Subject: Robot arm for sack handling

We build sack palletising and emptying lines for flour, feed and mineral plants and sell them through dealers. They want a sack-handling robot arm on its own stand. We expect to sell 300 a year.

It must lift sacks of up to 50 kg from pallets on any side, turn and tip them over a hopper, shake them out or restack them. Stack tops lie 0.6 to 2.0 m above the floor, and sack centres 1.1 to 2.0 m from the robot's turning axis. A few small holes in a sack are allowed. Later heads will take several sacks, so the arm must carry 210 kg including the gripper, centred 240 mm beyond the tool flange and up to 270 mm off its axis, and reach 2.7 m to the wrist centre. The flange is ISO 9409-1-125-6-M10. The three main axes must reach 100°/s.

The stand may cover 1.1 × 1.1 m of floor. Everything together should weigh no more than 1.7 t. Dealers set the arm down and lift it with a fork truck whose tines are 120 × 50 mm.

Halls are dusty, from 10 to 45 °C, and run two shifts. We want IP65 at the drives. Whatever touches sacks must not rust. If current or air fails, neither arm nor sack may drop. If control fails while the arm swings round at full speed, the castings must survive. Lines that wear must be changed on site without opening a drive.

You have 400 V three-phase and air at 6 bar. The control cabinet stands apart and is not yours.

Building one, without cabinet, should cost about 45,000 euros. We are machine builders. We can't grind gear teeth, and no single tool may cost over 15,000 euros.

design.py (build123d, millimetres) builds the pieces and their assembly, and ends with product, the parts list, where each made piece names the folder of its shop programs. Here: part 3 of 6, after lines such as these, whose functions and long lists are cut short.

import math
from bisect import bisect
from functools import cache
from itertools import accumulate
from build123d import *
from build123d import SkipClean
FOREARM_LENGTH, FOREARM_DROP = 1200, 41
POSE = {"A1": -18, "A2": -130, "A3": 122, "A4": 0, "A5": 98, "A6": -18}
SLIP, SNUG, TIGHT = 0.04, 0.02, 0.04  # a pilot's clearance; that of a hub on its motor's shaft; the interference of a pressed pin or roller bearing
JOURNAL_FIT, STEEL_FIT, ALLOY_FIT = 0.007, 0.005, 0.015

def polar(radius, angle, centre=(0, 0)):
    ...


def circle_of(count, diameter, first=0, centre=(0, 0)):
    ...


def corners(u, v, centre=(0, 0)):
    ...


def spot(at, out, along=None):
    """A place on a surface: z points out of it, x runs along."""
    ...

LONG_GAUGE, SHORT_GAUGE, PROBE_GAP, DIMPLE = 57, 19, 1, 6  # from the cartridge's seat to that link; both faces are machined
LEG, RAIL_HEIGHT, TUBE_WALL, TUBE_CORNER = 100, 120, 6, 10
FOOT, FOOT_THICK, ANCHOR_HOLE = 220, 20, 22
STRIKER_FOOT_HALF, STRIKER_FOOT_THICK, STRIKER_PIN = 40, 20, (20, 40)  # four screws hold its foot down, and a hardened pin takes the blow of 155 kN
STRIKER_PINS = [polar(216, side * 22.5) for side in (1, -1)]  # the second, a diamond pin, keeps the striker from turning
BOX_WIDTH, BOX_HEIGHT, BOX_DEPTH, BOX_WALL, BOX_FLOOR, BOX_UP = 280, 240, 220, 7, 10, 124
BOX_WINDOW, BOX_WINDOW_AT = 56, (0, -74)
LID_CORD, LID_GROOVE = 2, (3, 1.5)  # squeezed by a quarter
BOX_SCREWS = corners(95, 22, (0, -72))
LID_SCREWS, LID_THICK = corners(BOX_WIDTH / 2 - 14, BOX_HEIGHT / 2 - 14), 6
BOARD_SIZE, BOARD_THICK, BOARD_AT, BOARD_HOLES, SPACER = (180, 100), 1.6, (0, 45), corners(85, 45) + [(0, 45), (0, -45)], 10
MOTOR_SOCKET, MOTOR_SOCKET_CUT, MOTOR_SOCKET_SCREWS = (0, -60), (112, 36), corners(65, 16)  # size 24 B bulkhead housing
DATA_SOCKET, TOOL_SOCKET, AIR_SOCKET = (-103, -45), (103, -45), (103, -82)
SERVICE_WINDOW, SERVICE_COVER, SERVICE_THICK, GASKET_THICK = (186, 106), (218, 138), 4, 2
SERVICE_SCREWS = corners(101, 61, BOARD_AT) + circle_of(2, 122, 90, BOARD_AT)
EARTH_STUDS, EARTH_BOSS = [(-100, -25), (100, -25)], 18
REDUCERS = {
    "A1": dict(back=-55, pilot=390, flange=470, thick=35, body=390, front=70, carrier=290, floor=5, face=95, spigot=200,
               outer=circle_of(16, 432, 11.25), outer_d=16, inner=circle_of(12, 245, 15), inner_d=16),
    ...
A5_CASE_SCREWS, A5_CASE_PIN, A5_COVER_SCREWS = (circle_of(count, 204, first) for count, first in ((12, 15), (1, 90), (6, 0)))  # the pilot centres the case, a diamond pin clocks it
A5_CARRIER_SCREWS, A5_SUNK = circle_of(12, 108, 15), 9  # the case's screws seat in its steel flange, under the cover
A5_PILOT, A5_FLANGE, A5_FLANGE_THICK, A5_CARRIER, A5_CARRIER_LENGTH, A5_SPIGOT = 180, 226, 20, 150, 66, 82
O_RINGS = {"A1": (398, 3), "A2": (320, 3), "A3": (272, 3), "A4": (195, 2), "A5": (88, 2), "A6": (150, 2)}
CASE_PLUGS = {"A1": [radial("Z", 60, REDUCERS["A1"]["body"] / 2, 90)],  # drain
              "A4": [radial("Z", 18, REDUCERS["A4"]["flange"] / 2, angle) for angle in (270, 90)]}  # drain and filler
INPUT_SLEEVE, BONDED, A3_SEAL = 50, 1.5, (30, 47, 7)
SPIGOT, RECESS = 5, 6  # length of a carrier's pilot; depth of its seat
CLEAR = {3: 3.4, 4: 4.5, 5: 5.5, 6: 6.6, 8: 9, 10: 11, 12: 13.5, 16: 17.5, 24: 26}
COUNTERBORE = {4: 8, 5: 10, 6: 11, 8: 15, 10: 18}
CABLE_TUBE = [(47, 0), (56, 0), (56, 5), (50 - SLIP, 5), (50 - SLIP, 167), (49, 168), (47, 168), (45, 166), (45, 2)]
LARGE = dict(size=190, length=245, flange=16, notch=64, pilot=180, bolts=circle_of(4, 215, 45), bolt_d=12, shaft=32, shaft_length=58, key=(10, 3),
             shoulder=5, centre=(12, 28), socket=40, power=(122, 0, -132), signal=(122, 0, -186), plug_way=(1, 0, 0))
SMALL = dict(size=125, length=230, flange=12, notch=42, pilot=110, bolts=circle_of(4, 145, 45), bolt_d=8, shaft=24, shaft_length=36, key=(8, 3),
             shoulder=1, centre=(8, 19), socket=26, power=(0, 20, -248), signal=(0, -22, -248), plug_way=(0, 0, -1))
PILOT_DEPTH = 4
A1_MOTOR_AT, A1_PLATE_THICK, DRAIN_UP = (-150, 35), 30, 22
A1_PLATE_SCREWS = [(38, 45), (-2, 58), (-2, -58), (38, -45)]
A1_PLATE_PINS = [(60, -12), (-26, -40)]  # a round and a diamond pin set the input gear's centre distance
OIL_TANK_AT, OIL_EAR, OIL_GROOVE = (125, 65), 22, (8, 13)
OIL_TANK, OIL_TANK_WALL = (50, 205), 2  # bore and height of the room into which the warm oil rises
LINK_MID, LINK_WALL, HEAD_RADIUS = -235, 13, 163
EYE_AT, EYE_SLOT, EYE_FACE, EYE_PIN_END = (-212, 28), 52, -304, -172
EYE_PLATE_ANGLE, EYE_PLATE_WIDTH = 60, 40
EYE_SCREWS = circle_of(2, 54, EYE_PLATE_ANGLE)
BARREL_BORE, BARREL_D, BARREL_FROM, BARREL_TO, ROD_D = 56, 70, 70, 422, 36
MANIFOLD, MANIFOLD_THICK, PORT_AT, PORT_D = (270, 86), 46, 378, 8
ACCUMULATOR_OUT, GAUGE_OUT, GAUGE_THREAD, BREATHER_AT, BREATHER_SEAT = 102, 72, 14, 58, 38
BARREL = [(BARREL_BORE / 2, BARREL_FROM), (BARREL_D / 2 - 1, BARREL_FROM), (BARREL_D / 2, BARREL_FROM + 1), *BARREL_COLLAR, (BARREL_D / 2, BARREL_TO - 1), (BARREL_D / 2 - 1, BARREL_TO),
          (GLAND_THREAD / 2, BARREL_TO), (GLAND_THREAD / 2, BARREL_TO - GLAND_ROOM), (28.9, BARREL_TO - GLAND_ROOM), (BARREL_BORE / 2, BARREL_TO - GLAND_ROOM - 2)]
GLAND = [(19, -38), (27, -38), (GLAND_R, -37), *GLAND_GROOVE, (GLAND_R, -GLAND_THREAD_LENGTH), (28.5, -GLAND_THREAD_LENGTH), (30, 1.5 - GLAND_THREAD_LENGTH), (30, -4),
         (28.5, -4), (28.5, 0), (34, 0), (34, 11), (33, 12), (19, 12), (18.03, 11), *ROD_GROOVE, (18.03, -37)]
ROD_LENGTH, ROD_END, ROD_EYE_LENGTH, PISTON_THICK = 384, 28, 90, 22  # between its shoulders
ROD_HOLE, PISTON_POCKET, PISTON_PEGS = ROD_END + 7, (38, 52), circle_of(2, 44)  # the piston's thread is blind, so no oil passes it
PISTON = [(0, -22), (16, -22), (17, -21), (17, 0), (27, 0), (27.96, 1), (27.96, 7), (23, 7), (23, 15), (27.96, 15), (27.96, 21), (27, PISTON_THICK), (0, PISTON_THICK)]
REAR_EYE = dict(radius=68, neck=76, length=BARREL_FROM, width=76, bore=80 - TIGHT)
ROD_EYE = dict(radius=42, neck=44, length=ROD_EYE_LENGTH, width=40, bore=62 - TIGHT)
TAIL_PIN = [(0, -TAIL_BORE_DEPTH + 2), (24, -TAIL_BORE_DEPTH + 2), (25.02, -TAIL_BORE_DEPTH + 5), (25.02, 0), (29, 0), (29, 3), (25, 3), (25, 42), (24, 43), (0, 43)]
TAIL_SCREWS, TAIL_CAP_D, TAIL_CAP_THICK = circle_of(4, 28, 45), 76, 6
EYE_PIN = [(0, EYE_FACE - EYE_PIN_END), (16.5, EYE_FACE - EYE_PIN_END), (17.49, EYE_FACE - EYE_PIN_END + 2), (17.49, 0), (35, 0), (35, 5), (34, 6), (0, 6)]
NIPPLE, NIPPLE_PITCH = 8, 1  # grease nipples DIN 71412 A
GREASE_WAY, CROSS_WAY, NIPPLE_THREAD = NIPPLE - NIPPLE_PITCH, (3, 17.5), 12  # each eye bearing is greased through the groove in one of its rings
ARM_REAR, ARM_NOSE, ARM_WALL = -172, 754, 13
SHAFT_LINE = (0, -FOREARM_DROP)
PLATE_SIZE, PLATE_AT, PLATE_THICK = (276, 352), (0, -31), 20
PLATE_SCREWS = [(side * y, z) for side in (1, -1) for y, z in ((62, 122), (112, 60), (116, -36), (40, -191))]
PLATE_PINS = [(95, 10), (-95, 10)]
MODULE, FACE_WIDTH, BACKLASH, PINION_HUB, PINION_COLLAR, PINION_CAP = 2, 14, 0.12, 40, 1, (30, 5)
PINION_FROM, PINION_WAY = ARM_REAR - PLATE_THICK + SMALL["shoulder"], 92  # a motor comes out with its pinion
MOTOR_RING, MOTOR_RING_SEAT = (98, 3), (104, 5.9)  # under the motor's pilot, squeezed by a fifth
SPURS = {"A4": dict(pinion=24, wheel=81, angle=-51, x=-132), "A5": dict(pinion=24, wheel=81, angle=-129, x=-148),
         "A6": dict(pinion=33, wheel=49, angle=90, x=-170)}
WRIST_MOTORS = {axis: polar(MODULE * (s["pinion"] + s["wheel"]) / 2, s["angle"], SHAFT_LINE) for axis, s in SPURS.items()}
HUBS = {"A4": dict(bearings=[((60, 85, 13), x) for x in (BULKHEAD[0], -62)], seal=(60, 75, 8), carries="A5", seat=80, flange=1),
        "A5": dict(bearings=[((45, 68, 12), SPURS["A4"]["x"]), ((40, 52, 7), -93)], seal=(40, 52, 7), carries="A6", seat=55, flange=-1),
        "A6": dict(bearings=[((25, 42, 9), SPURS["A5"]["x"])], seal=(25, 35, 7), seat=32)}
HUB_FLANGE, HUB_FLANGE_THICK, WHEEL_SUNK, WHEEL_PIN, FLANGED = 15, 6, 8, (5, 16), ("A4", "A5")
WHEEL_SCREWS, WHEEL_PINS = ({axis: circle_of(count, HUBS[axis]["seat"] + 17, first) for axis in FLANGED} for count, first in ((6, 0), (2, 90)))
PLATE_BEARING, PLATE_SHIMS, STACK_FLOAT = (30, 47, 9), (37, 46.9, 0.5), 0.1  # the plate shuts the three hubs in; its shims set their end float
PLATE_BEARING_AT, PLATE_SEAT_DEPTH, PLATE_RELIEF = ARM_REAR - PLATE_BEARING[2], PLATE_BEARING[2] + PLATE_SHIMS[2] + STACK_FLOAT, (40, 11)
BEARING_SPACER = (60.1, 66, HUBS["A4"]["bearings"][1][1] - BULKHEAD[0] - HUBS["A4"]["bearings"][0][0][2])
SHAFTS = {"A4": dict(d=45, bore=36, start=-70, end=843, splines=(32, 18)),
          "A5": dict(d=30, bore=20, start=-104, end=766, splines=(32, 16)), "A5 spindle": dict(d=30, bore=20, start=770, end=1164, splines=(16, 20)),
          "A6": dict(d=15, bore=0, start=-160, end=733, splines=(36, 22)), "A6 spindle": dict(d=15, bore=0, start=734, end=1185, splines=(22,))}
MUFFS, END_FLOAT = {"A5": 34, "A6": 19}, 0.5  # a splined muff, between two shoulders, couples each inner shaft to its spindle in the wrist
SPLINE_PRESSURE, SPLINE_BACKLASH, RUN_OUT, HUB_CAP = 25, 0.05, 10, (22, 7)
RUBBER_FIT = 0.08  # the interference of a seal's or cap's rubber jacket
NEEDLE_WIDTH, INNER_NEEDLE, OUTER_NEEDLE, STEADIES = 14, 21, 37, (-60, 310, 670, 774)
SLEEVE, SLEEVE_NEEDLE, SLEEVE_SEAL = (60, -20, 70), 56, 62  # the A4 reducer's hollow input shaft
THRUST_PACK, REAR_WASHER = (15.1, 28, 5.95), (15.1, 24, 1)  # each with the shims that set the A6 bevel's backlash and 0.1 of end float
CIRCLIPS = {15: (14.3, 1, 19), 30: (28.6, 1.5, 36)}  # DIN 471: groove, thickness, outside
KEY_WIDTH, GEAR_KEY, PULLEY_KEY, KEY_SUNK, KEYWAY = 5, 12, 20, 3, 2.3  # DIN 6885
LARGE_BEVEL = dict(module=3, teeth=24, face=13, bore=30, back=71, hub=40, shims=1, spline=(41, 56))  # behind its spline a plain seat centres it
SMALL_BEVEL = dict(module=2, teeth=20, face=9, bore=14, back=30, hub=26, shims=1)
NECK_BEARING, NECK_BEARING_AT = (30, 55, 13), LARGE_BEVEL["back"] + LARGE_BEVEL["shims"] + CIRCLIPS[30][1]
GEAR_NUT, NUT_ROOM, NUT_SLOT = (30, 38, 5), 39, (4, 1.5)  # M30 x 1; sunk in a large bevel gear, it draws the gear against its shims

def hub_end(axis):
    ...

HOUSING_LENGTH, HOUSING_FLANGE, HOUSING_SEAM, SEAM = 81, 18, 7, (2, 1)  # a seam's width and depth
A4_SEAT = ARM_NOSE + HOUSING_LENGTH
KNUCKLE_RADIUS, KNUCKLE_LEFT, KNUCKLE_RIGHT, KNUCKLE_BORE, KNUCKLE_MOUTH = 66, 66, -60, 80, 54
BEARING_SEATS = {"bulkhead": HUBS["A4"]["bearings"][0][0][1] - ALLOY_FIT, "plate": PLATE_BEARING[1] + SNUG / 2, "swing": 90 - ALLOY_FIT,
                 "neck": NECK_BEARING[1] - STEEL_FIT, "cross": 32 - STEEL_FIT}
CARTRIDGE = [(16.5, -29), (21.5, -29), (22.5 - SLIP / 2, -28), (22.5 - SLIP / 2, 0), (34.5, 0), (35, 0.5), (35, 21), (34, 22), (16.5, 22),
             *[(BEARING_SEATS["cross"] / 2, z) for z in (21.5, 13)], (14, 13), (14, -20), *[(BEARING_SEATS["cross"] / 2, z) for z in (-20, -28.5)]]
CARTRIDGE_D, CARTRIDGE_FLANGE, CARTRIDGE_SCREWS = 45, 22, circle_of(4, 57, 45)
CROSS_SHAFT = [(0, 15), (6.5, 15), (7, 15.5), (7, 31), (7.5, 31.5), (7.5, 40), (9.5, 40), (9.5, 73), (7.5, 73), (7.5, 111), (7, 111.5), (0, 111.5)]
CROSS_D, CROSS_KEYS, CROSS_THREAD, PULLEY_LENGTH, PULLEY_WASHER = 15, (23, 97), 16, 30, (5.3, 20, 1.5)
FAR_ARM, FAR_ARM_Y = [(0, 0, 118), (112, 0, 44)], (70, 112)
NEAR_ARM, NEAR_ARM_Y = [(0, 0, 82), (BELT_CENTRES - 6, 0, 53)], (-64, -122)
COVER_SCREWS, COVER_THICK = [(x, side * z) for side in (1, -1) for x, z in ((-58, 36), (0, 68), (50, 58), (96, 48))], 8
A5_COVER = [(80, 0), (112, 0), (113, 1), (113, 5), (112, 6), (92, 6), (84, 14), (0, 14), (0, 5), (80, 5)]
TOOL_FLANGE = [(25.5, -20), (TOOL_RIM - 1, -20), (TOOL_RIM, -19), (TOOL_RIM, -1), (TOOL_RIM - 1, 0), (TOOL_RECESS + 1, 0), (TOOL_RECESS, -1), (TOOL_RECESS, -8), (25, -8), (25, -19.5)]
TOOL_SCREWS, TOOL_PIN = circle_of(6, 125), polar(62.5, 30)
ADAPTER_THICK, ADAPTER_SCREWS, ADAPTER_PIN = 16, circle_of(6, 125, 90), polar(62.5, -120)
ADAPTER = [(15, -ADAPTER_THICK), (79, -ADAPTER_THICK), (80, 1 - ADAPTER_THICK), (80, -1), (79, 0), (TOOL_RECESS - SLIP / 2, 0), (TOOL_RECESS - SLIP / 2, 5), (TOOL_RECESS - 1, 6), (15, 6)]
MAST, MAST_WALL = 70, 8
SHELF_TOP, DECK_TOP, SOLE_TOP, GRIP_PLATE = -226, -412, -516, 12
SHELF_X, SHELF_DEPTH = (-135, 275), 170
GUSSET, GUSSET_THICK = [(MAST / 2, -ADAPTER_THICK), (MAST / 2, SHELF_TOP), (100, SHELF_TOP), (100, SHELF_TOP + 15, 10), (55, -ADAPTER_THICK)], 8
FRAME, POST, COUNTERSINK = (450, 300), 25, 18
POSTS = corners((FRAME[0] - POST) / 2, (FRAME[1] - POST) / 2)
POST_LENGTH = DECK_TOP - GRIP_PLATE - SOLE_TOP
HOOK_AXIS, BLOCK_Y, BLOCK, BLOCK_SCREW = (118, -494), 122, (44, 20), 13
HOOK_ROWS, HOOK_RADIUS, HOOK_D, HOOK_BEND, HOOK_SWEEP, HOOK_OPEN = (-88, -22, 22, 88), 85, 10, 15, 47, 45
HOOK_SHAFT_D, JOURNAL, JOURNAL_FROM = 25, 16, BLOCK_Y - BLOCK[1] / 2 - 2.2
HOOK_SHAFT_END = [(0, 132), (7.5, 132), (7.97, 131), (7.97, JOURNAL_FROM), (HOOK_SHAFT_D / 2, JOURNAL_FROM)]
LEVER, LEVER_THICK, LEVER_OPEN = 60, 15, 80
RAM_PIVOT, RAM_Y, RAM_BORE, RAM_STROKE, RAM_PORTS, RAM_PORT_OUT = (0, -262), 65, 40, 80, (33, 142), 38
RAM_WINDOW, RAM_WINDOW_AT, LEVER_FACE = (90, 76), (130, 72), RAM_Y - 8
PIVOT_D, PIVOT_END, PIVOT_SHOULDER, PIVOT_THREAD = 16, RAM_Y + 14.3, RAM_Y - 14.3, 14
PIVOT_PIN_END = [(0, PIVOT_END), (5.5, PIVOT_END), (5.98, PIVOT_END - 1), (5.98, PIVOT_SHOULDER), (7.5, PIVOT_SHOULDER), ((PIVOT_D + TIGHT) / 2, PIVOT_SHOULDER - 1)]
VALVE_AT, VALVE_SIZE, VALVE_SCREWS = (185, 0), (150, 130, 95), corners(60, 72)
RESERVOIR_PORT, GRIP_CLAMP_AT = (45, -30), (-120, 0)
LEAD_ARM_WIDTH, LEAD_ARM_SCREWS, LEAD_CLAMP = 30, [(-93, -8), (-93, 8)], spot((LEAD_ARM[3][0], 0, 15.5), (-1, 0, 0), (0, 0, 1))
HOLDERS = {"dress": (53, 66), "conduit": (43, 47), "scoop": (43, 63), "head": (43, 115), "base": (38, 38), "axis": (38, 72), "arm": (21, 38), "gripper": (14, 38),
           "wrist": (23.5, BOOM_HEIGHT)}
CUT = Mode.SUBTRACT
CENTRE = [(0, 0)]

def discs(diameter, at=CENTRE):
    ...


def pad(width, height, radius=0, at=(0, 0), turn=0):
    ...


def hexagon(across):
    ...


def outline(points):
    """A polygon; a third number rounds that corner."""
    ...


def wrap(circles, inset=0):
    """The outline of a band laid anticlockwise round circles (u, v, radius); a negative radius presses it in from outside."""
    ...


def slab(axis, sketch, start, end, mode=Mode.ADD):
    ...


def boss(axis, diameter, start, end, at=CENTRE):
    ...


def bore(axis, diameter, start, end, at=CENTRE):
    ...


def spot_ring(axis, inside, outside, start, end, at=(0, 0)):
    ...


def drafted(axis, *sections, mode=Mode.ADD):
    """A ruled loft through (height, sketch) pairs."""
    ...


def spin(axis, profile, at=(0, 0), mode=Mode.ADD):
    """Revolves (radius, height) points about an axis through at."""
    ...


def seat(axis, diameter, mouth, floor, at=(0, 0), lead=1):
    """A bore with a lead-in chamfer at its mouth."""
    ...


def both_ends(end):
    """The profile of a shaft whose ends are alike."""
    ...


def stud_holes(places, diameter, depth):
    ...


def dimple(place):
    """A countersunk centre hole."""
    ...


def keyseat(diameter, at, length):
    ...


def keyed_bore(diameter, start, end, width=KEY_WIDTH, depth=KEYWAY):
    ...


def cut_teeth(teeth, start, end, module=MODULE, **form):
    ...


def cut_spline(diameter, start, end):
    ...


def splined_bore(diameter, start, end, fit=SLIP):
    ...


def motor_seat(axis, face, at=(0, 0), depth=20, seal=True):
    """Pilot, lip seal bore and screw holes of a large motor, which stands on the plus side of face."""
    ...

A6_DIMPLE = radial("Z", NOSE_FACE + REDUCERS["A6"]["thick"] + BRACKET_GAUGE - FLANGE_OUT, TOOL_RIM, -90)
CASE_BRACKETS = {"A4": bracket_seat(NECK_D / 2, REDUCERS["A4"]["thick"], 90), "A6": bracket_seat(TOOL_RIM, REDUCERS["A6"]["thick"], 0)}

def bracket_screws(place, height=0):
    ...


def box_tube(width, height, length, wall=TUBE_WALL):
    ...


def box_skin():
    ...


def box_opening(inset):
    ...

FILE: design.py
@cache
def box_room():
    with BuildPart() as part:
        drafted("Z", (BOX_FLOOR, box_opening(BOX_WALL + 5)), (BOX_DEPTH + 3, box_opening(BOX_WALL)))
        boss("Z", BOX_WINDOW, -3, BOX_FLOOR, [BOX_WINDOW_AT])
        for at in EARTH_STUDS:
            spin("Z", [(0, BOX_FLOOR), (10, BOX_FLOOR), (9, EARTH_BOSS), (0, EARTH_BOSS)], at, CUT)
    return part.part


def lid_groove():
    """The middle line of the groove for the lid's cord, inside the screws."""
    return box_opening(BOX_WALL / 2).wire()


def make_connector_box():
    width, depth = LID_GROOVE
    with BuildPart() as part:
        add(box_skin())
        add(box_room(), mode=CUT)
        slab("Z", pad(400, 400), 0, BOX_DEPTH, Mode.INTERSECT)
        slab("Z", Face(lid_groove().offset_2d(width / 2)) - Face(lid_groove().offset_2d(-width / 2)), BOX_DEPTH - depth, BOX_DEPTH, CUT)
        bore("Z", CLEAR[8], 0, BOX_FLOOR, BOX_SCREWS)
        bore("Z", 3, BOX_FLOOR - 7, BOX_FLOOR, [(u + BOARD_AT[0], v + BOARD_AT[1]) for u, v in BOARD_HOLES])
        bore("Z", 6, EARTH_BOSS - 13, EARTH_BOSS, EARTH_STUDS)
        bore("Z", 6, BOX_DEPTH - 18, BOX_DEPTH, LID_SCREWS)
    return part.part


def make_socket_plate():
    with BuildPart() as part:
        slab("Z", pad(BOX_WIDTH, BOX_HEIGHT, 15), 0, LID_THICK)
        bore("Z", CLEAR[6], 0, LID_THICK, LID_SCREWS)
        slab("Z", pad(*MOTOR_SOCKET_CUT, 3, MOTOR_SOCKET), 0, LID_THICK, CUT)
        bore("Z", 4, 0, LID_THICK, [(u + MOTOR_SOCKET[0], v + MOTOR_SOCKET[1]) for u, v in MOTOR_SOCKET_SCREWS])
        bore("Z", 25, 0, LID_THICK, [DATA_SOCKET, TOOL_SOCKET])
        bore("Z", 16, 0, LID_THICK, [AIR_SOCKET])
        slab("Z", pad(*SERVICE_WINDOW, 6, BOARD_AT), 0, LID_THICK, CUT)
        bore("Z", 4, 0, LID_THICK, SERVICE_SCREWS)
    return part.part


def service_plate(thick):
    slab("Z", pad(*SERVICE_COVER, 8, BOARD_AT), 0, thick)
    bore("Z", CLEAR[4], 0, thick, SERVICE_SCREWS)


def make_service_cover():
    with BuildPart() as part:
        service_plate(SERVICE_THICK)
    return part.part


def make_service_gasket():
    with BuildPart() as part:
        service_plate(GASKET_THICK)
        slab("Z", pad(*SERVICE_WINDOW, 6, BOARD_AT), 0, GASKET_THICK, CUT)
    return part.part


def make_resolver_board():
    with BuildPart() as part:
        slab("Z", pad(*BOARD_SIZE), 0, BOARD_THICK)
        bore("Z", 3.2, 0, BOARD_THICK, BOARD_HOLES)
    return part.part


# ======== Turned pieces
def turned(profile):
    with BuildPart() as part:
        spin("Z", profile)
    return part.part


def make_cable_tube():
    return turned(CABLE_TUBE)


def make_a1_motor_flange():
    half, (u, v) = LARGE["size"] / 2, OIL_TANK_AT
    with BuildPart() as part:
        with BuildSketch() as sketch:
            RectangleRounded(LARGE["size"], LARGE["size"], 18)
            add(outline([(0, v - OIL_EAR), (u + OIL_EAR, v - OIL_EAR, 18), (u + OIL_EAR, half, 18), (0, half)]))
            fillet(sketch.vertices().sort_by_distance((half, v - OIL_EAR, 0))[0], 12)
        extrude(amount=A1_PLATE_THICK)
        motor_seat("Z", A1_PLATE_THICK)
        slab("Z", wrap([(*at, OIL_GROOVE[0] / 2) for at in (*CENTRE, OIL_TANK_AT)]), 0, OIL_GROOVE[1], CUT)
        bore("Z", 12, 0, A1_PLATE_THICK, [OIL_TANK_AT])
        bore("Z", CLEAR[10], 0, A1_PLATE_THICK, A1_PLATE_SCREWS)
        bore("Z", COUNTERBORE[10], 14, A1_PLATE_THICK, A1_PLATE_SCREWS)
        bore("Z", 10, 0, A1_PLATE_THICK, A1_PLATE_PINS)
        bore("X", 5, -LARGE["size"], 0, [(0, DRAIN_UP)])  # tell-tale drain behind the seal
    return part.part


# ======== Counterbalance
def make_barrel():
    with BuildPart() as part:
        spin("Z", BARREL)
        bore("X", PORT_D, -BARREL_D, BARREL_D, [(0, PORT_AT)])
    return part.part


def make_manifold():
    length, width = MANIFOLD
    with BuildPart() as part:
        slab("Z", outline([(i * u, j * v, 12) for i, j in ((1, 1), (-1, 1), (-1, -1), (1, -1)) for u, v in ((length / 2, 24), (90, width / 2))[::i * j]]), 0, MANIFOLD_THICK)
        bore("Z", BARREL_D + 0.2, 0, MANIFOLD_THICK)
        bore("X", PORT_D, -length / 2, length / 2, [(0, MANIFOLD_THICK / 2)])
        for side in (1, -1):
            bore("X", 12, side * length / 2, side * (length / 2 - 16), [(0, MANIFOLD_THICK / 2)])
            bore("Z", 18, 0, MANIFOLD_THICK / 2, [(side * ACCUMULATOR_OUT, 0)])
            bore("Y", 9, 0, width / 2, [(side * GAUGE_OUT, MANIFOLD_THICK / 2)])
            bore("Y", 10, width / 2 - GAUGE_THREAD, width / 2, [(side * GAUGE_OUT, MANIFOLD_THICK / 2)])
    return part.part

def make_gland():
    with BuildPart() as part:
        spin("Z", GLAND)
        bore("Z", 5, 6, 12, circle_of(2, 52))
    return part.part


def make_piston():
    with BuildPart() as part:
        spin("Z", PISTON)
        bore("Z", 24, PISTON_THICK - ROD_HOLE, PISTON_THICK)
        bore("Z", 5, 0, 4, PISTON_PEGS)
    return part.part


def rod_profile():
    end = [(0, -ROD_END), (10.5, -ROD_END), (12, 1.5 - ROD_END), (12, -4), (10.5, -4), (10.5, 0), (ROD_D / 2 - 1, 0), (ROD_D / 2, 3)]
    return end + [(r, ROD_LENGTH - z) for r, z in end[::-1]]


def make_piston_rod():
    return turned(rod_profile())


def eye_outline(radius, neck, length, **_):
    with BuildSketch() as sketch:
        Circle(radius)
        Rectangle(length, neck, align=(Align.MIN, Align.CENTER))
        fillet(sketch.vertices().filter_by_position(Axis.X, 1, length - 1), 11)
    return sketch.sketch


def make_rear_eye():
    half = REAR_EYE["width"] / 2
    with BuildPart() as part:
        slab("Z", eye_outline(**REAR_EYE), -half, half)
        seat("Z", REAR_EYE["bore"], half, -half)
        bore("Y", 10, 0, BREATHER_SEAT, [(BREATHER_AT, 0)])
        bore("Y", 18, BREATHER_SEAT, REAR_EYE["radius"], [(BREATHER_AT, 0)])
        bore("X", *PISTON_POCKET, BARREL_FROM)
        bore("Y", GREASE_WAY, 0, REAR_EYE["radius"])
        bore("Y", NIPPLE, REAR_EYE["radius"] - NIPPLE_THREAD, REAR_EYE["radius"])
    return part.part


def make_rod_eye():
    half = ROD_EYE["width"] / 2
    with BuildPart() as part:
        slab("Z", eye_outline(**ROD_EYE), -half, half)
        seat("Z", ROD_EYE["bore"], half, -half)
        bore("X", 24, ROD_EYE_LENGTH - ROD_HOLE, ROD_EYE_LENGTH)
    return part.part


def make_tail_pin():
    top = TAIL_PIN[-1][1]
    with BuildPart() as part:
        spin("Z", TAIL_PIN)
        bore("Z", 8, top - 18, top, TAIL_SCREWS)
    return part.part


def make_tail_cap():
    with BuildPart() as part:
        boss("Z", TAIL_CAP_D, 0, TAIL_CAP_THICK)
        bore("Z", CLEAR[8], 0, TAIL_CAP_THICK, TAIL_SCREWS)
    return part.part


EYE_GREASE_WAY = spot((0, 17.5, EYE_FACE - LINK_MID), (0, 1, 0))
EYE_GREASE_DEPTH = EYE_PIN[-1][1] + LINK_MID - EYE_FACE + 2


def eye_plate():
    return wrap([(*polar(r, EYE_PLATE_ANGLE + 90 * k), size) for k, (r, size) in enumerate(((22, 12), (0, EYE_PLATE_WIDTH / 2)) * 2)])


def make_eye_pin():
    top = EYE_PIN[-1][1]
    with BuildPart() as part:
        spin("Z", EYE_PIN)
        slab("Z", pad(100, 100) - eye_plate(), 0, top, CUT)
        bore("Z", CLEAR[6], 0, top, EYE_SCREWS)
        bore("Z", NIPPLE, top - NIPPLE_THREAD, top)
        bore("Z", GREASE_WAY, top - EYE_GREASE_DEPTH, top)
        stud_holes([EYE_GREASE_WAY], *CROSS_WAY)
    return part.part


# ======== Wrist drive
def make_motor_plate():
    """z runs from the motors' face toward the forearm."""
    with BuildPart() as part:
        slab("Z", pad(*PLATE_SIZE, 42, PLATE_AT), 0, PLATE_THICK)
        for at in WRIST_MOTORS.values():
            seat("Z", SMALL["pilot"], 0, PILOT_DEPTH, at)
            bore("Z", *MOTOR_RING_SEAT, 0, [at])
            bore("Z", PINION_WAY, 0, PLATE_THICK, [at])
            bore("Z", 8, 0, 16, [(at[0] + u, at[1] + v) for u, v in SMALL["bolts"]])
        bore("Z", CLEAR[8], 0, PLATE_THICK, PLATE_SCREWS)
        bore("Z", COUNTERBORE[8], 0, 9, PLATE_SCREWS)
        bore("Z", 10, 0, PLATE_THICK, PLATE_PINS)
        seat("Z", BEARING_SEATS["plate"], PLATE_THICK, PLATE_THICK - PLATE_SEAT_DEPTH, SHAFT_LINE)
        bore("Z", PLATE_RELIEF[0], PLATE_THICK - PLATE_RELIEF[1], PLATE_THICK, [SHAFT_LINE])
    return part.part


def pinion_profile(axis):
    """z runs from the teeth's rear face; the hub reaches back to the shoulder of the motor's shaft."""
    tip, hub, rear, inside = MODULE * (SPURS[axis]["pinion"] + 2) / 2, PINION_HUB / 2, PINION_FROM - SPURS[axis]["x"], (SMALL["shaft"] + SNUG) / 2
    return [(inside + 0.5, rear), (hub - 1, rear), (hub, rear + 2), (hub, 0), (tip, 0), (tip, FACE_WIDTH),
            (hub, FACE_WIDTH), (hub, FACE_WIDTH + PINION_COLLAR), (inside, FACE_WIDTH + PINION_COLLAR), (inside, rear + 0.5)]


def pinion(axis):
    profile = pinion_profile(axis)
    with BuildPart() as part:
        spin("Z", profile)
        cut_teeth(SPURS[axis]["pinion"], 0, FACE_WIDTH)
        keyed_bore(SMALL["shaft"] + SNUG, profile[0][1], FACE_WIDTH + PINION_COLLAR, SMALL["key"][0], SMALL["key"][1] + 0.3)
    return part.part


def pinion_cap_profile():
    (diameter, thick), inside, mouth = PINION_CAP, CLEAR[8] / 2, COUNTERSINK / 2
    return [(inside, 0), (diameter / 2, 0), (diameter / 2, thick - 0.5), (diameter / 2 - 0.5, thick), (mouth, thick), (inside, thick + inside - mouth)]


def make_pinion_cap():
    return turned(pinion_cap_profile())


def stepped(start, steps):
    """The corners of a row of cylinders, each given by its diameter and its end."""
    return [(diameter / 2, z) for (diameter, end), begin in zip(steps, [start, *(z for _, z in steps)]) for z in (begin, end)]


def hub_steps(axis):
    """A hub's rear end, and its cylinders outside and inside. Behind its spline it holds the bearings and seal of the next; the last is shut by a cap."""
    hub, x, end = HUBS[axis], SPURS[axis]["x"], hub_end(axis)
    ((first, *_), shoulder), ((last, *_), step) = hub["bearings"][0], hub["bearings"][-1]
    front, pilot, flange = x + FACE_WIDTH, hub["seat"] - SNUG / 4, hub["seat"] + 2 * HUB_FLANGE
    start, *outside = {"A4": [x, (pilot, front), (flange, front + HUB_FLANGE_THICK)], "A5": [x - HUB_FLANGE_THICK, (flange, x), (pilot, front)],
                       "A6": [PLATE_BEARING_AT, (PLATE_BEARING[0] + JOURNAL_FIT, ARM_REAR), (hub["seat"] + TIGHT / 2, front), (hub["seat"] + 6, front + 3)]}[axis]
    outside += [(first + 5, shoulder), *[(first + JOURNAL_FIT, step)] * (first != last), (last + JOURNAL_FIT, end)]
    inside = [(HUB_CAP[0], start + HUB_CAP[1])]
    if inner := hub.get("carries"):
        ((_, bearing, width), at), *second = HUBS[inner]["bearings"]
        seal = HUBS[inner]["seal"][1]
        inside = [(bearing - STEEL_FIT, at + width), *[(seal + 4, at - 1) for _, at in second], (seal - STEEL_FIT * len(second), hub_end(inner) - 2), (seal - 4, hub_end(inner) + 3)]
    return start, outside, [*inside, (SHAFTS[axis]["d"] - 3, end)]


def hub_profile(axis):
    start, outside, inside = hub_steps(axis)
    (*rim, (journal, end)), ((mouth, _), *bores) = stepped(start, outside), stepped(start, inside)
    return [(mouth + 0.5, start), *rim, (journal, end - 1.5), (journal - 0.5, end), *bores[::-1], (mouth, start + 0.5)]


def flange_face(axis):
    """Where a wheel lies on its hub's flange; z points into the wheel."""
    return on("-Z", SPURS[axis]["x"] + FACE_WIDTH) if HUBS[axis]["flange"] > 0 else on("+Z", SPURS[axis]["x"])


WHEEL_KEY = SPURS["A6"]["x"] + GEAR_KEY / 2


def wheel_hub(axis):
    profile = hub_profile(axis)
    with BuildPart() as part:
        spin("Z", profile)
        splined_bore(SHAFTS[axis]["d"], profile[0][1], hub_end(axis))
        if axis in FLANGED:
            stud_holes(heads(flange_face(axis), WHEEL_SCREWS[axis] + WHEEL_PINS[axis]), 5, HUB_FLANGE_THICK)
        else:
            keyseat(HUBS[axis]["seat"], WHEEL_KEY, GEAR_KEY)
    return part.part


def wheel(axis):
    x = SPURS[axis]["x"]
    with BuildPart() as part:
        boss("Z", MODULE * (SPURS[axis]["wheel"] + 2), x, x + FACE_WIDTH)
        cut_teeth(SPURS[axis]["wheel"], x, x + FACE_WIDTH)
        if axis in FLANGED:
            bore("Z", HUBS[axis]["seat"], x, x + FACE_WIDTH)
            for places, diameter, depth in ((WHEEL_SCREWS, CLEAR[5], FACE_WIDTH), (WHEEL_SCREWS, COUNTERBORE[5], WHEEL_SUNK), (WHEEL_PINS, WHEEL_PIN[0], FACE_WIDTH)):
                stud_holes(heads(flange_face(axis), places[axis], FACE_WIDTH), diameter, depth)
        else:
            keyed_bore(HUBS[axis]["seat"], x, x + FACE_WIDTH)
    return part.part


def make_a4_hub():
    return wheel_hub("A4")


def make_a5_hub():
    return wheel_hub("A5")


def make_a6_hub():
    return wheel_hub("A6")


def make_bearing_spacer():
    return ring(*BEARING_SPACER)


# The rear faces of the circlips: ahead of the wheels' hubs, on both sides of the neck bearing, and behind the A6 spindle's rear washer
CLIPS_AT = {"A4": [], **{axis: [hub_end(axis) + END_FLOAT] for axis in MUFFS},
            "A5 spindle": [FOREARM_LENGTH - NECK_BEARING_AT - NECK_BEARING[2] - CIRCLIPS[30][1], FOREARM_LENGTH - NECK_BEARING_AT],
            "A6 spindle": [SHAFTS["A5 spindle"]["start"] - REAR_WASHER[2] - CIRCLIPS[15][1] - 0.05]}
A6_KEY = FOREARM_LENGTH - CROSS_KEYS[0]


def shaft_splines(axis):
    shaft = SHAFTS[axis]
    return [sorted((z, z + way * length)) for z, way, length in zip((shaft["start"], shaft["end"]), (1, -1), shaft["splines"])]


def shaft_grooves(axis):
    """Diameter, from and to: the necks in which the hob runs out, and the circlips' grooves."""
    d, splines = SHAFTS[axis]["d"], shaft_splines(axis)
    necks = [splines[0][1], *(start - RUN_OUT for start, _ in splines[1:])]
    return [(d - 4.6, z, z + RUN_OUT) for z in necks] + [(CIRCLIPS[d][0], z, z + CIRCLIPS[d][1]) for z in CLIPS_AT[axis]]


def shaft_profile(axis):
    shaft = SHAFTS[axis]
    r, inside, start, end = shaft["d"] / 2, shaft["bore"] / 2, shaft["start"], shaft["end"]
    nose = [(r, end - 1), (r - 0.5, end)] if axis != "A6 spindle" else [(radius, FOREARM_LENGTH - z) for radius, z in CROSS_SHAFT[4:0:-1]]
    return [(inside, start), (r - 1.5, start), (r, start + 1.5), *nose, (inside, end)]


def wrist_shaft(axis):
    d, end = SHAFTS[axis]["d"], SHAFTS[axis]["end"]
    with BuildPart() as part:
        spin("Z", shaft_profile(axis))
        for groove, *span in shaft_grooves(axis):
            spot_ring("Z", groove, d + 2, *span)
        for span in shaft_splines(axis):
            cut_spline(d, *span)
        if axis == "A5 spindle":
            bore("Z", INNER_NEEDLE, end - NEEDLE_WIDTH, end)
        if axis == "A6 spindle":
            keyseat(SMALL_BEVEL["bore"], A6_KEY, GEAR_KEY)
    return part.part


def make_a4_tube():
    return wrist_shaft("A4")


def make_a5_tube():
    return wrist_shaft("A5")


def make_a6_shaft():
    return wrist_shaft("A6")


def make_a5_spindle():
    return wrist_shaft("A5 spindle")


def make_a6_spindle():
    return wrist_shaft("A6 spindle")


def muff_span(axis):
    return shaft_splines(axis)[1][0] - RUN_OUT, shaft_splines(f"{axis} spindle")[0][1] + RUN_OUT - END_FLOAT


def muff_profile(axis):
    (start, end), r = muff_span(axis), SHAFTS[axis]["d"] / 2
    mouth = [(r - 2, 2.3), (r + 0.3, 0), (MUFFS[axis] / 2, 0)]
    return mouth + [(radius, end - start - z) for radius, z in mouth[::-1]]


def muff(axis):
    start, end = muff_span(axis)
    with BuildPart() as part:
        spin("Z", muff_profile(axis))
        splined_bore(SHAFTS[axis]["d"], 0, end - start)
    return part.part


def make_a5_muff():
    return muff("A5")


def make_a6_muff():
    return muff("A6")


def make_gear_nut():
    inside, outside, thick = GEAR_NUT
    with BuildPart() as part:
        boss("Z", outside, 0, thick)
        bore("Z", inside, 0, thick)
        slab("Z", pad(outside + 2, NUT_SLOT[0]), thick - NUT_SLOT[1], thick, CUT)
    return part.part


def make_cross_shaft():
    end = CROSS_SHAFT[-1][1]
    with BuildPart() as part:
        spin("Z", CROSS_SHAFT)
        keyseat(SMALL_BEVEL["bore"], CROSS_KEYS[0], GEAR_KEY)
        keyseat(CROSS_D, CROSS_KEYS[1], PULLEY_KEY)
        bore("Z", 5, end - CROSS_THREAD, end)
    return part.part


def make_cartridge():
    with BuildPart() as part:
        spin("Z", CARTRIDGE)
        bore("Z", CLEAR[5], 0, CARTRIDGE_FLANGE, CARTRIDGE_SCREWS)
    return part.part


def make_belt_cover():
    with BuildPart() as part:
        slab("Z", wrap(NEAR_ARM, 2), 0, COVER_THICK)
        chamfer(part.edges().group_by(Axis.Z)[-1], 2)
        bore("Z", CLEAR[5], 0, COVER_THICK, COVER_SCREWS)
    return part.part


def make_a5_cover():
    with BuildPart() as part:
        spin("Z", A5_COVER)
        bore("Z", CLEAR[5], 0, 6, A5_COVER_SCREWS)
    return part.part


def make_tool_flange():
    with BuildPart() as part:
        spin("Z", TOOL_FLANGE)
        bore("Z", 10, -20, 0, TOOL_SCREWS)
        bore("Z", 10, -12, 0, [TOOL_PIN])
        bore("Z", CLEAR[10], -20, 0, REDUCERS["A6"]["inner"])
        bore("Z", COUNTERBORE[10], -11, 0, REDUCERS["A6"]["inner"])
        dimple(A6_DIMPLE)
    return part.part


# ======== Gripper
def both_ways(points):
    return [(side * u, side * v) for side in (1, -1) for u, v in points]


BLOCK_SCREWS = both_ways(corners(BLOCK_SCREW, BLOCK_Y, (HOOK_AXIS[0], 0)))


def make_adapter():
    with BuildPart() as part:
        spin("Z", ADAPTER)
        bore("Z", CLEAR[10], -ADAPTER_THICK, 0, ADAPTER_SCREWS)
        bore("Z", 10, -ADAPTER_THICK, 0, [ADAPTER_PIN])
    return part.part


def make_mast():
    with BuildPart() as part:
        add(box_tube(MAST, MAST, -ADAPTER_THICK - DECK_TOP, MAST_WALL))
        bore("Y", PIVOT_D, -MAST, MAST, [(RAM_PIVOT[0], RAM_PIVOT[1] - DECK_TOP)])
    return part.part


def make_pivot_pin():
    with BuildPart() as part:
        spin("Z", both_ends(PIVOT_PIN_END))
        for side in (1, -1):
            bore("Z", 6, side * PIVOT_END, side * (PIVOT_END - PIVOT_THREAD))
    return part.part


def make_gusset():
    with BuildPart() as part:
        slab("Z", outline(GUSSET), 0, GUSSET_THICK)
    return part.part


def make_valve_shelf():
    with BuildPart() as part:
        slab("Z", pad(SHELF_X[1] - SHELF_X[0], SHELF_DEPTH, 10, (sum(SHELF_X) / 2, 0)), 0, GRIP_PLATE)
        slab("Z", pad(MAST + 0.2, MAST + 0.2, TUBE_CORNER), 0, GRIP_PLATE, CUT)
        bore("Z", 26, 0, GRIP_PLATE, [(VALVE_AT[0] + RESERVOIR_PORT[0], RESERVOIR_PORT[1])])
        bore("Z", 10, 0, GRIP_PLATE, [GRIP_CLAMP_AT])
        bore("Z", 6, 0, GRIP_PLATE, [(VALVE_AT[0] + u, v) for u, v in VALVE_SCREWS])
    return part.part


def make_deck_plate():
    with BuildPart() as part:
        slab("Z", pad(*FRAME, 3), 0, GRIP_PLATE)
        for at in both_ways([RAM_WINDOW_AT]):
            slab("Z", pad(*RAM_WINDOW, 8, at), 0, GRIP_PLATE, CUT)
        bore("Z", 30, 0, GRIP_PLATE)
        bore("Z", CLEAR[8], 0, GRIP_PLATE, POSTS + BLOCK_SCREWS)
    return part.part


def make_sole_plate():
    with BuildPart() as part:
        slab("Z", pad(*FRAME, 3), 0, GRIP_PLATE)
        for at in both_ways([(HOOK_AXIS[0] + 54, y) for y in HOOK_ROWS]):
            slab("Z", pad(78, 16, 6, at), 0, GRIP_PLATE, CUT)
        for at in POSTS:
            seat("Z", CLEAR[8], 0, GRIP_PLATE, at, (COUNTERSINK - CLEAR[8]) / 2)
    return part.part


def make_post():
    with BuildPart() as part:
        slab("Z", pad(POST, POST), 0, POST_LENGTH)
        bore("Z", 8, 0, 22)
        bore("Z", 8, POST_LENGTH - 22, POST_LENGTH)
    return part.part


BLOCK_TOP = DECK_TOP - GRIP_PLATE - HOOK_AXIS[1]


def make_bearing_block():
    width, thick = BLOCK
    with BuildPart() as part:
        slab("Y", pad(width, thick), -18, BLOCK_TOP)
        seat("Z", JOURNAL + 4, thick / 2, -thick / 2, lead=0.5)
        bore("Y", 8, BLOCK_TOP - 22, BLOCK_TOP, both_ways([(BLOCK_SCREW, 0)]))
    return part.part


def make_hook_shaft():
    with BuildPart() as part:
        spin("Z", both_ends(HOOK_SHAFT_END))
        bore("X", HOOK_D + 0.2, -HOOK_SHAFT_D, HOOK_SHAFT_D, [(0, z) for z in HOOK_ROWS])
    return part.part


HOOK_KNEE = math.degrees(math.asin(HOOK_BEND / (HOOK_RADIUS - HOOK_BEND)))
HOOK_LEG, HOOK_TAIL, HOOK_POINT = polar(HOOK_RADIUS - HOOK_BEND, HOOK_KNEE)[0], 13, 4.5


def make_hook():
    with BuildPart() as part:
        with BuildLine():
            leg = Line((-HOOK_TAIL, 0), (HOOK_LEG, 0))
            knee = JernArc(leg @ 1, leg % 1, HOOK_BEND, -90 - HOOK_KNEE)
            bow = JernArc(knee @ 1, knee % 1, HOOK_RADIUS, -HOOK_SWEEP)
            Line(bow @ 1, bow @ 1 + (bow % 1) * HOOK_D)
        with BuildSketch(Plane.YZ.offset(-HOOK_TAIL)):
            Circle(HOOK_D / 2)
        sweep()
        chamfer(part.faces().filter_by(GeomType.PLANE).edges(), HOOK_POINT)
    return part.part


def make_lever():
    with BuildPart() as part:
        slab("Z", wrap([(0, 0, 20), (LEVER, 0, 13)]), 0, LEVER_THICK)
        bore("Z", HOOK_SHAFT_D + 0.3, 0, LEVER_THICK)
        bore("Z", 8, 0, LEVER_THICK, [(LEVER, 0)])
    return part.part


# ======== Bought parts
HEADS = {3: (5.5, 2.5), 4: (7, 3), 5: (8.5, 4), 6: (10, 5), 8: (13, 6), 10: (16, 8), 12: (18, 10), 16: (24, 14)}  # ISO 4762: head, key


@cache
def cap_screw(d, length):
    head, key = HEADS[d]
    with BuildPart() as part:
        boss("Z", head, 0, d)
        chamfer(part.edges().sort_by(Axis.Z)[-1], d / 10)
        boss("Z", d, -length, 0)
        slab("Z", hexagon(key), 0.45 * d, d, CUT)
    return part.part


def countersunk_screw(d, length):
    """ISO 10642"""
    with BuildPart() as part:
        spin("Z", [(0, -length), (d / 2, -length), (d / 2, -0.62 * d), (1.12 * d, 0), (0, 0)])
        slab("Z", hexagon(5), -3.5, 0, CUT)
    return part.part


def button_screw(d, length):
    """ISO 7380"""
    with BuildPart() as part:
        spin("Z", [(0, -length), (d / 2, -length), (d / 2, 0), (0.875 * d, 0), (0.875 * d, 0.55 * d, 0.45 * d), (0, 0.55 * d)])
        slab("Z", hexagon(5), 0.2 * d, d, CUT)
    return part.part


def anchor():
    """Stud, washer and nut; the 200 mm of it that are bonded into the floor are left out"""
    with BuildPart() as part:
        boss("Z", 20, -FOOT_THICK, 26)
        boss("Z", 37, 0, 3)
        slab("Z", hexagon(30), 3, 21)
    return part.part


@cache
def hexagon_bolt(d, length, across, height):
    with BuildPart() as part:
        slab("Z", hexagon(across), 0, height)
        boss("Z", d, -length, 0)
    return part.part


@cache
def shoulder_screw(length):
    with BuildPart() as part:
        spin("Z", [(0, -13), (4, -13), (4, 0), (4.98, 0), (4.98, length), (8, length), (8, length + 7), (0, length + 7)])
        slab("Z", hexagon(5), length + 3, length + 7, CUT)
    return part.part


@cache
def dowel(d, length):
    return turned([(0, 0), (0.4 * d, 0), (d / 2, d / 10), (d / 2, length - d / 10), (0.4 * d, length), (0, length)])


@cache
def spring_pin(d, length):
    """As it sits in its hole; free, it is 0.25 to 0.5 larger."""
    with BuildPart() as part:
        add(dowel(d, length))
        bore("Z", 0.6 * d, 0, length)
    return part.part


@cache
def ring(inside, outside, width, start=0):
    with BuildPart() as part:
        boss("Z", outside, start, start + width)
        bore("Z", inside, start, start + width)
    return part.part


def inner_ring(inside, outside, width):
    return ring(inside, (inside + outside) / 2 - 0.06, width)


def outer_ring(inside, outside, width):
    return ring((inside + outside) / 2, outside, width)


def ball_row(inside, outside, width, play=0):
    return ring((inside + outside) / 2 - 1, (inside + 3 * outside) / 4 + 2 * play, width / 2 + 2 * play, width / 4 - play)


@cache
def ball_inner(*size):
    """The inner ring of a deep-groove bearing, drawn as one with the balls"""
    with BuildPart() as part:
        add([inner_ring(*size), ball_row(*size)])
    return part.part


@cache
def ball_outer(*size):
    with BuildPart() as part:
        add(outer_ring(*size))
        add(ball_row(*size, 0.03), mode=CUT)
    return part.part


def end_cap(diameter, thick):
    return turned([(0, 0), (diameter / 2, 0), (diameter / 2, thick), (0, thick)])


def shim_pack(bore, back, shims, **_):
    """Chosen to set a bevel gear's mounting distance and backlash."""
    return ring(bore + 0.1, round(1.4 * bore), shims, back)


def o_ring(inside, cord):
    with BuildPart() as part:
        Torus((inside + cord) / 2, cord / 2)
    return part.part


@cache
def parallel_key(length):
    with BuildPart() as part:
        with BuildSketch(Plane.YZ):
            SlotOverall(length, KEY_WIDTH, rotation=90)
        extrude(amount=KEY_WIDTH)
    return part.part


@cache
def shaft_seal(inside, outside, width):
    return ring(inside, outside + RUBBER_FIT, width)


@cache
def circlip(groove, thick, free_edge):
    inside, outside = sorted((groove, free_edge))
    with BuildPart() as part:
        add(ring(inside, outside, thick))
        slab("Z", pad(outside / 2, round(groove / 6), at=(outside / 2, 0)), 0, thick, CUT)
    return part.part


@cache
def diamond_pin(d, length, shank, rhombus):
    """Its shank is r6 in its hole; where it stands out, it is relieved along y, toward the round pin or pilot."""
    u, v = rhombus
    with BuildPart() as part:
        add(dowel(d - SNUG, length))
        boss("Z", d + (TIGHT if d > 18 else TIGHT / 2), d / 10, shank)
        slab("Z", pad(1.5 * d, 1.5 * d) - outline([(u, 0), (0, v), (-u, 0), (0, -v)]), shank, length, CUT)
    return part.part


@cache
def gauge_cartridge(reach):
    """Its probe is drawn sprung back."""
    tip = PROBE_GAP - reach
    with BuildPart() as part:
        spin("Z", [(0, tip), (2, tip + 2), (3.2, tip + 2), (3.2, -8), (4, -8), (4, 0), (6, 0), (6, 11), (5, 12), (0, 12)])
        slab("Z", hexagon(13), 0, 4)
    return part.part


@cache
def grease_nipple():
    with BuildPart() as part:
        spin("Z", [(0, -5), (NIPPLE / 2, -5), (NIPPLE / 2, 3), (2.2, 6), (3.25, 8), (2, 10), (0, 10)])
        slab("Z", hexagon(9), 0, 3)
    return part.part


@cache
def fitting(thread, length, d, height):
    """A valve, breather or cartridge on a threaded stud."""
    with BuildPart() as part:
        spin("Z", [(0, -length), (thread / 2, -length), (thread / 2, 0), (d / 2, 0), (d / 2, height - 1), (d / 2 - 1, height), (0, height)])
        slab("Z", hexagon(thread / 2), height - 3, height, CUT)
    return part.part


def oil_tank():
    floor, inside = 11, OIL_TANK[0] / 2
    roof, outside = floor + OIL_TANK[1], inside + OIL_TANK_WALL
    with BuildPart() as part:
        spin("Z", [(4, -10), (6, -10), (6, 0), (8, 0), (8, 8), (outside, 8, 3), (outside, roof + 3, 3), (13, roof + 3), (13, roof + 15, 2), (1, roof + 15),
                   (1, roof), (inside, roof), (inside, floor), (4, floor)])
        slab("Z", hexagon(19) - discs(8), 0, 8)
    return part.part


def burst_plug():
    with BuildPart() as part:
        spin("Z", [(0, -12), (6, -12), (6, 0), (8, 0), (8, 29), (7, 30), (0, 30)])
        slab("Z", hexagon(19), 0, 14)
        bore("Z", 6, -12, 8)
        bore("Z", 6, 9, 30)
    return part.part


def taper_plug():
    with BuildPart() as part:
        boss("Z", 12, -10, 0)
        slab("Z", hexagon(6), -5, 0, CUT)
    return part.part


def grommet():
    inside, outside = HOLDERS["base"][0] / 2, BOX_WINDOW / 2 + 1
    return turned([(inside, -BOX_FLOOR), (outside - 2, -BOX_FLOOR), (outside, 3 - BOX_FLOOR), (outside, 0), (outside + 3, 0), (outside + 3, 5), (inside, 5)])


def lid_cord():
    path = lid_groove()
    with BuildPart() as part:
        with BuildSketch(Plane(path @ 0, z_dir=path % 0)):
            Circle(LID_CORD / 2)
        sweep(path=path)
    return part.part


def motor_housing(size, length, flange, notch, pilot, bolts, bolt_d, shaft, socket, power, signal, plug_way, **_):
    half = size / 2
    corner = [(half, notch), (notch, notch), (notch, half)]
    with BuildPart() as part:
        slab("Z", pad(size, size, size / 6), -flange, 0)
        for start, end, inset in ((flange, 0.5 * length, 0), (0.5 * length, 0.51 * length, 1.5), (0.51 * length, 0.75 * length, 0),
                                  (0.75 * length, 0.76 * length, 1.5), (0.76 * length, 0.9 * length, 0)):
            slab("Z", outline([(i * (u - inset), j * (v - inset)) for i, j in ((1, 1), (-1, 1), (-1, -1), (1, -1)) for u, v in corner[::i * j]]), -end, -start)
        spin("Z", [(0, -length), (0.4 * size, -length, 6), (0.42 * size, -0.9 * length), (0, -0.9 * length)])
        boss("Z", pilot - SLIP, 0, PILOT_DEPTH - 0.5)
        for mouth, d in ((power, socket), (signal, 26)):
            with Locations(spot(mouth, plug_way)):
                Cylinder(d / 2, 30, align=(Align.CENTER, Align.CENTER, Align.MAX))
        bore("Z", CLEAR[bolt_d], -flange, 0, bolts)
        bore("Z", 1.8 * shaft, 0, PILOT_DEPTH)
        bore("Z", shaft + 0.06, -0.95 * length, 0)
        for start, end, d in ((0.12, 0.58, 0.56), (0.66, 0.82, 0.66), (0.85, 0.94, 0.4)):
            bore("Z", d * size, -end * length, -start * length)
    return part.part


def motor_rotor(size, length, shaft, shaft_length, key, shoulder, centre, **_):
    with BuildPart() as part:
        boss("Z", shaft, -0.94 * length, shaft_length)
        boss("Z", 1.25 * shaft, 0.2, shoulder)
        bore("Z", centre[0], shaft_length - centre[1], shaft_length)
        boss("Z", 0.56 * size - 1.5, 0.1 - 0.58 * length, -0.1 - 0.12 * length)
        slab("Z", pad(2 * key[1], key[0], at=(shaft / 2, 0)), 8, shaft_length - 4)
    return part.part


def motor_brake(size, length, shaft, **_):
    return ring(shaft + 1, 0.66 * size, 0.16 * length, -0.82 * length)


def motor_resolver(size, length, shaft, **_):
    return ring(shaft + 1, 0.4 * size, 0.09 * length, -0.94 * length)

def reducer_case(axis, inside):
    g = REDUCERS[axis]
    pilot, room, (seal, cord) = (g["pilot"] - SLIP) / 2, g["carrier"] / 2 + 0.1, O_RINGS[axis]
    with BuildPart() as part:
        spin("Z", [(inside / 2, g["back"]), (pilot - 1, g["back"]), (pilot, g["back"] + 1), (pilot, 0), (g["flange"] / 2, 0), (g["flange"] / 2, g["thick"]),
                   (g["body"] / 2, g["thick"]), (g["body"] / 2, g["front"]), (room, g["front"]), (room, g["floor"] - 0.1), (inside / 2, g["floor"] - 0.1)])
        add(ring(seal, seal + 2.6 * cord, 0.8 * cord), mode=CUT)
        bore("Z", CLEAR[g["outer_d"]], 0, g["thick"], g["outer"])
        if "sunk" in g:
            bore("Z", HEADS[g["outer_d"]][0] + 1, g["thick"] - g["sunk"], g["thick"], g["outer"])
        if "step" in g:
            spot_ring("Z", g["step"][0], g["flange"], g["back"], g["step"][1])
        if "seam" in g:
            spot_ring("Z", g["flange"] - 2 * SEAM[1], g["flange"] + 2, g["seam"], g["seam"] + SEAM[0])
        if axis in CASE_PLUGS:
            stud_holes(CASE_PLUGS[axis], 12, 55)
        if axis in CASE_BRACKETS:
            stud_holes(bracket_screws(CASE_BRACKETS[axis]), 4, 10)
        if axis == "A4":
            bore("Z", HUBS["A4"]["seal"][1], g["back"], g["back"] + HUBS["A4"]["seal"][2])
        if axis == "A6":
            stud_holes(heads(Pos(), LEAD_ARM_SCREWS, g["thick"]), 5, 12)
        if axis == "A1":
            u, v = A1_MOTOR_AT
            bore("Z", STRIKER_PIN[0], g["thick"] - STRIKER_PIN[1] / 2 - 1, g["thick"], STRIKER_PINS)
            add(ring(g["pilot"] - 12, g["flange"], -12 - g["back"], g["back"]), mode=CUT)
            bore("Z", INPUT_SLEEVE + 1, g["back"], -3, [(u, -v)])
            bore("Z", 10, g["back"], g["back"] + 20, [(u + a, -v - b) for a, b in A1_PLATE_SCREWS])
            bore("Z", 10, g["back"], g["back"] + 12, [(u + a, -v - b) for a, b in A1_PLATE_PINS])
    return part.part


def reducer_carrier(axis, inside=0, pockets=()):
    g = REDUCERS[axis]
    spigot, end = (g["spigot"] - SLIP) / 2, g["face"] + SPIGOT
    with BuildPart() as part:
        spin("Z", [(inside / 2, g["floor"]), (g["carrier"] / 2, g["floor"]), (g["carrier"] / 2, g["face"]), (spigot, g["face"]), (spigot, end - 1), (spigot - 1, end), (inside / 2, end)])
        bore("Z", g["inner_d"], g["face"] - 2.2 * g["inner_d"], g["face"], g["inner"])
        for d, start, stop in pockets:
            bore("Z", d, start, stop)
    return part.part


def input_gear(length, d, screw_seat, teeth=None):
    """Keyed, and drawn against the shoulder of the motor's shaft by a screw through its middle."""
    start = LARGE["shoulder"]
    with BuildPart() as part:
        spin("Z", [(0, start), (INPUT_SLEEVE / 2, start), (INPUT_SLEEVE / 2, 63), (INPUT_SLEEVE / 2 - 1.5, 66), (d / 2, 66), (d / 2, length), (0, length)])
        keyed_bore(LARGE["shaft"] + SNUG, start, LARGE["shaft_length"] + 1, LARGE["key"][0], LARGE["key"][1] + 0.3)
        bore("Z", CLEAR[12], start, length)
        bore("Z", 20, screw_seat, length + 1)
        if teeth:  # they pass through the lip seal without touching it
            spot_ring("Z", teeth[0], d + 2, teeth[1], length)
    return part.part


def a4_input_sleeve():
    (outside, start, end), tube = SLEEVE, SHAFTS["A4"]
    with BuildPart() as part:
        add(ring(tube["bore"] - 2, outside, end - start, start))
        bore("Z", tube["d"] + SLIP, start, start + RUN_OUT)
        splined_bore(tube["d"], start, tube["end"] - A4_SEAT, -TIGHT / 2)
        bore("Z", OUTER_NEEDLE, SLEEVE_NEEDLE, end)
    return part.part


def input_shaft(gear, end):
    """The splined or keyed input of a wrist reducer; z runs from the apex of its bevel gear."""
    start, shoulder = gear["spline"][0] - GEAR_NUT[2] if "spline" in gear else CROSS_SHAFT[0][1], gear["back"] + gear["shims"]
    with BuildPart() as part:
        boss("Z", gear["bore"], start, end)
        boss("Z", gear["bore"] + 5, shoulder, end)
        if "spline" in gear:
            cut_spline(gear["bore"], start, gear["spline"][1] + 1)
        else:
            keyseat(gear["bore"], CROSS_KEYS[0], GEAR_KEY)
    return part.part


def a5_case():
    """z runs from the wrist body's left face."""
    face = FAR_ARM_Y[1] - KNUCKLE_LEFT
    top = face + A5_FLANGE_THICK
    with BuildPart() as part:
        add(ring(A5_CARRIER + 0.2, A5_PILOT - SLIP, face - 4, 4))
        add(ring(A5_CARRIER + 0.2, A5_FLANGE, A5_FLANGE_THICK, face))
        bore("Z", CLEAR[8], face, top, A5_CASE_SCREWS)
        bore("Z", HEADS[8][0] + 1, top - A5_SUNK, top, A5_CASE_SCREWS)
        bore("Z", 10, face, top, A5_CASE_PIN)
        bore("Z", 5, top - 12, top, A5_COVER_SCREWS)
        add(ring(LARGE_BEVEL["bore"] + 5.06, 2 * A5_COVER[0][0] - 0.2, 4.5, A5_CARRIER_LENGTH))
        bore("Z", A5_CARRIER + 0.2, A5_CARRIER_LENGTH, A5_CARRIER_LENGTH + 0.1)
        slab("Z", Rot(0, 0, -POSE["A5"]) * discs(20, A5_CARRIER_SCREWS), A5_CARRIER_LENGTH, A5_CARRIER_LENGTH + 5, CUT)
    return part.part


def a5_carrier():
    """The O-ring in its face shuts the mitre gears' grease chamber"""
    seal, cord = O_RINGS["A5"]
    with BuildPart() as part:
        boss("Z", A5_CARRIER, 0, A5_CARRIER_LENGTH)
        boss("Z", A5_SPIGOT - SLIP, -SPIGOT, 0)
        add(ring(seal, seal + 2.6 * cord, 0.8 * cord), mode=CUT)
        bore("Z", LARGE_BEVEL["bore"] + 5.06, -SPIGOT, A5_CARRIER_LENGTH)
        bore("Z", LARGE_BEVEL["hub"] + 4, -SPIGOT, NECK_BEARING_AT - KNUCKLE_LEFT)
        bore("Z", CLEAR[10], 0, A5_CARRIER_LENGTH, A5_CARRIER_SCREWS)
        bore("Z", COUNTERBORE[10], A5_CARRIER_LENGTH - 11, A5_CARRIER_LENGTH, A5_CARRIER_SCREWS)
    return part.part
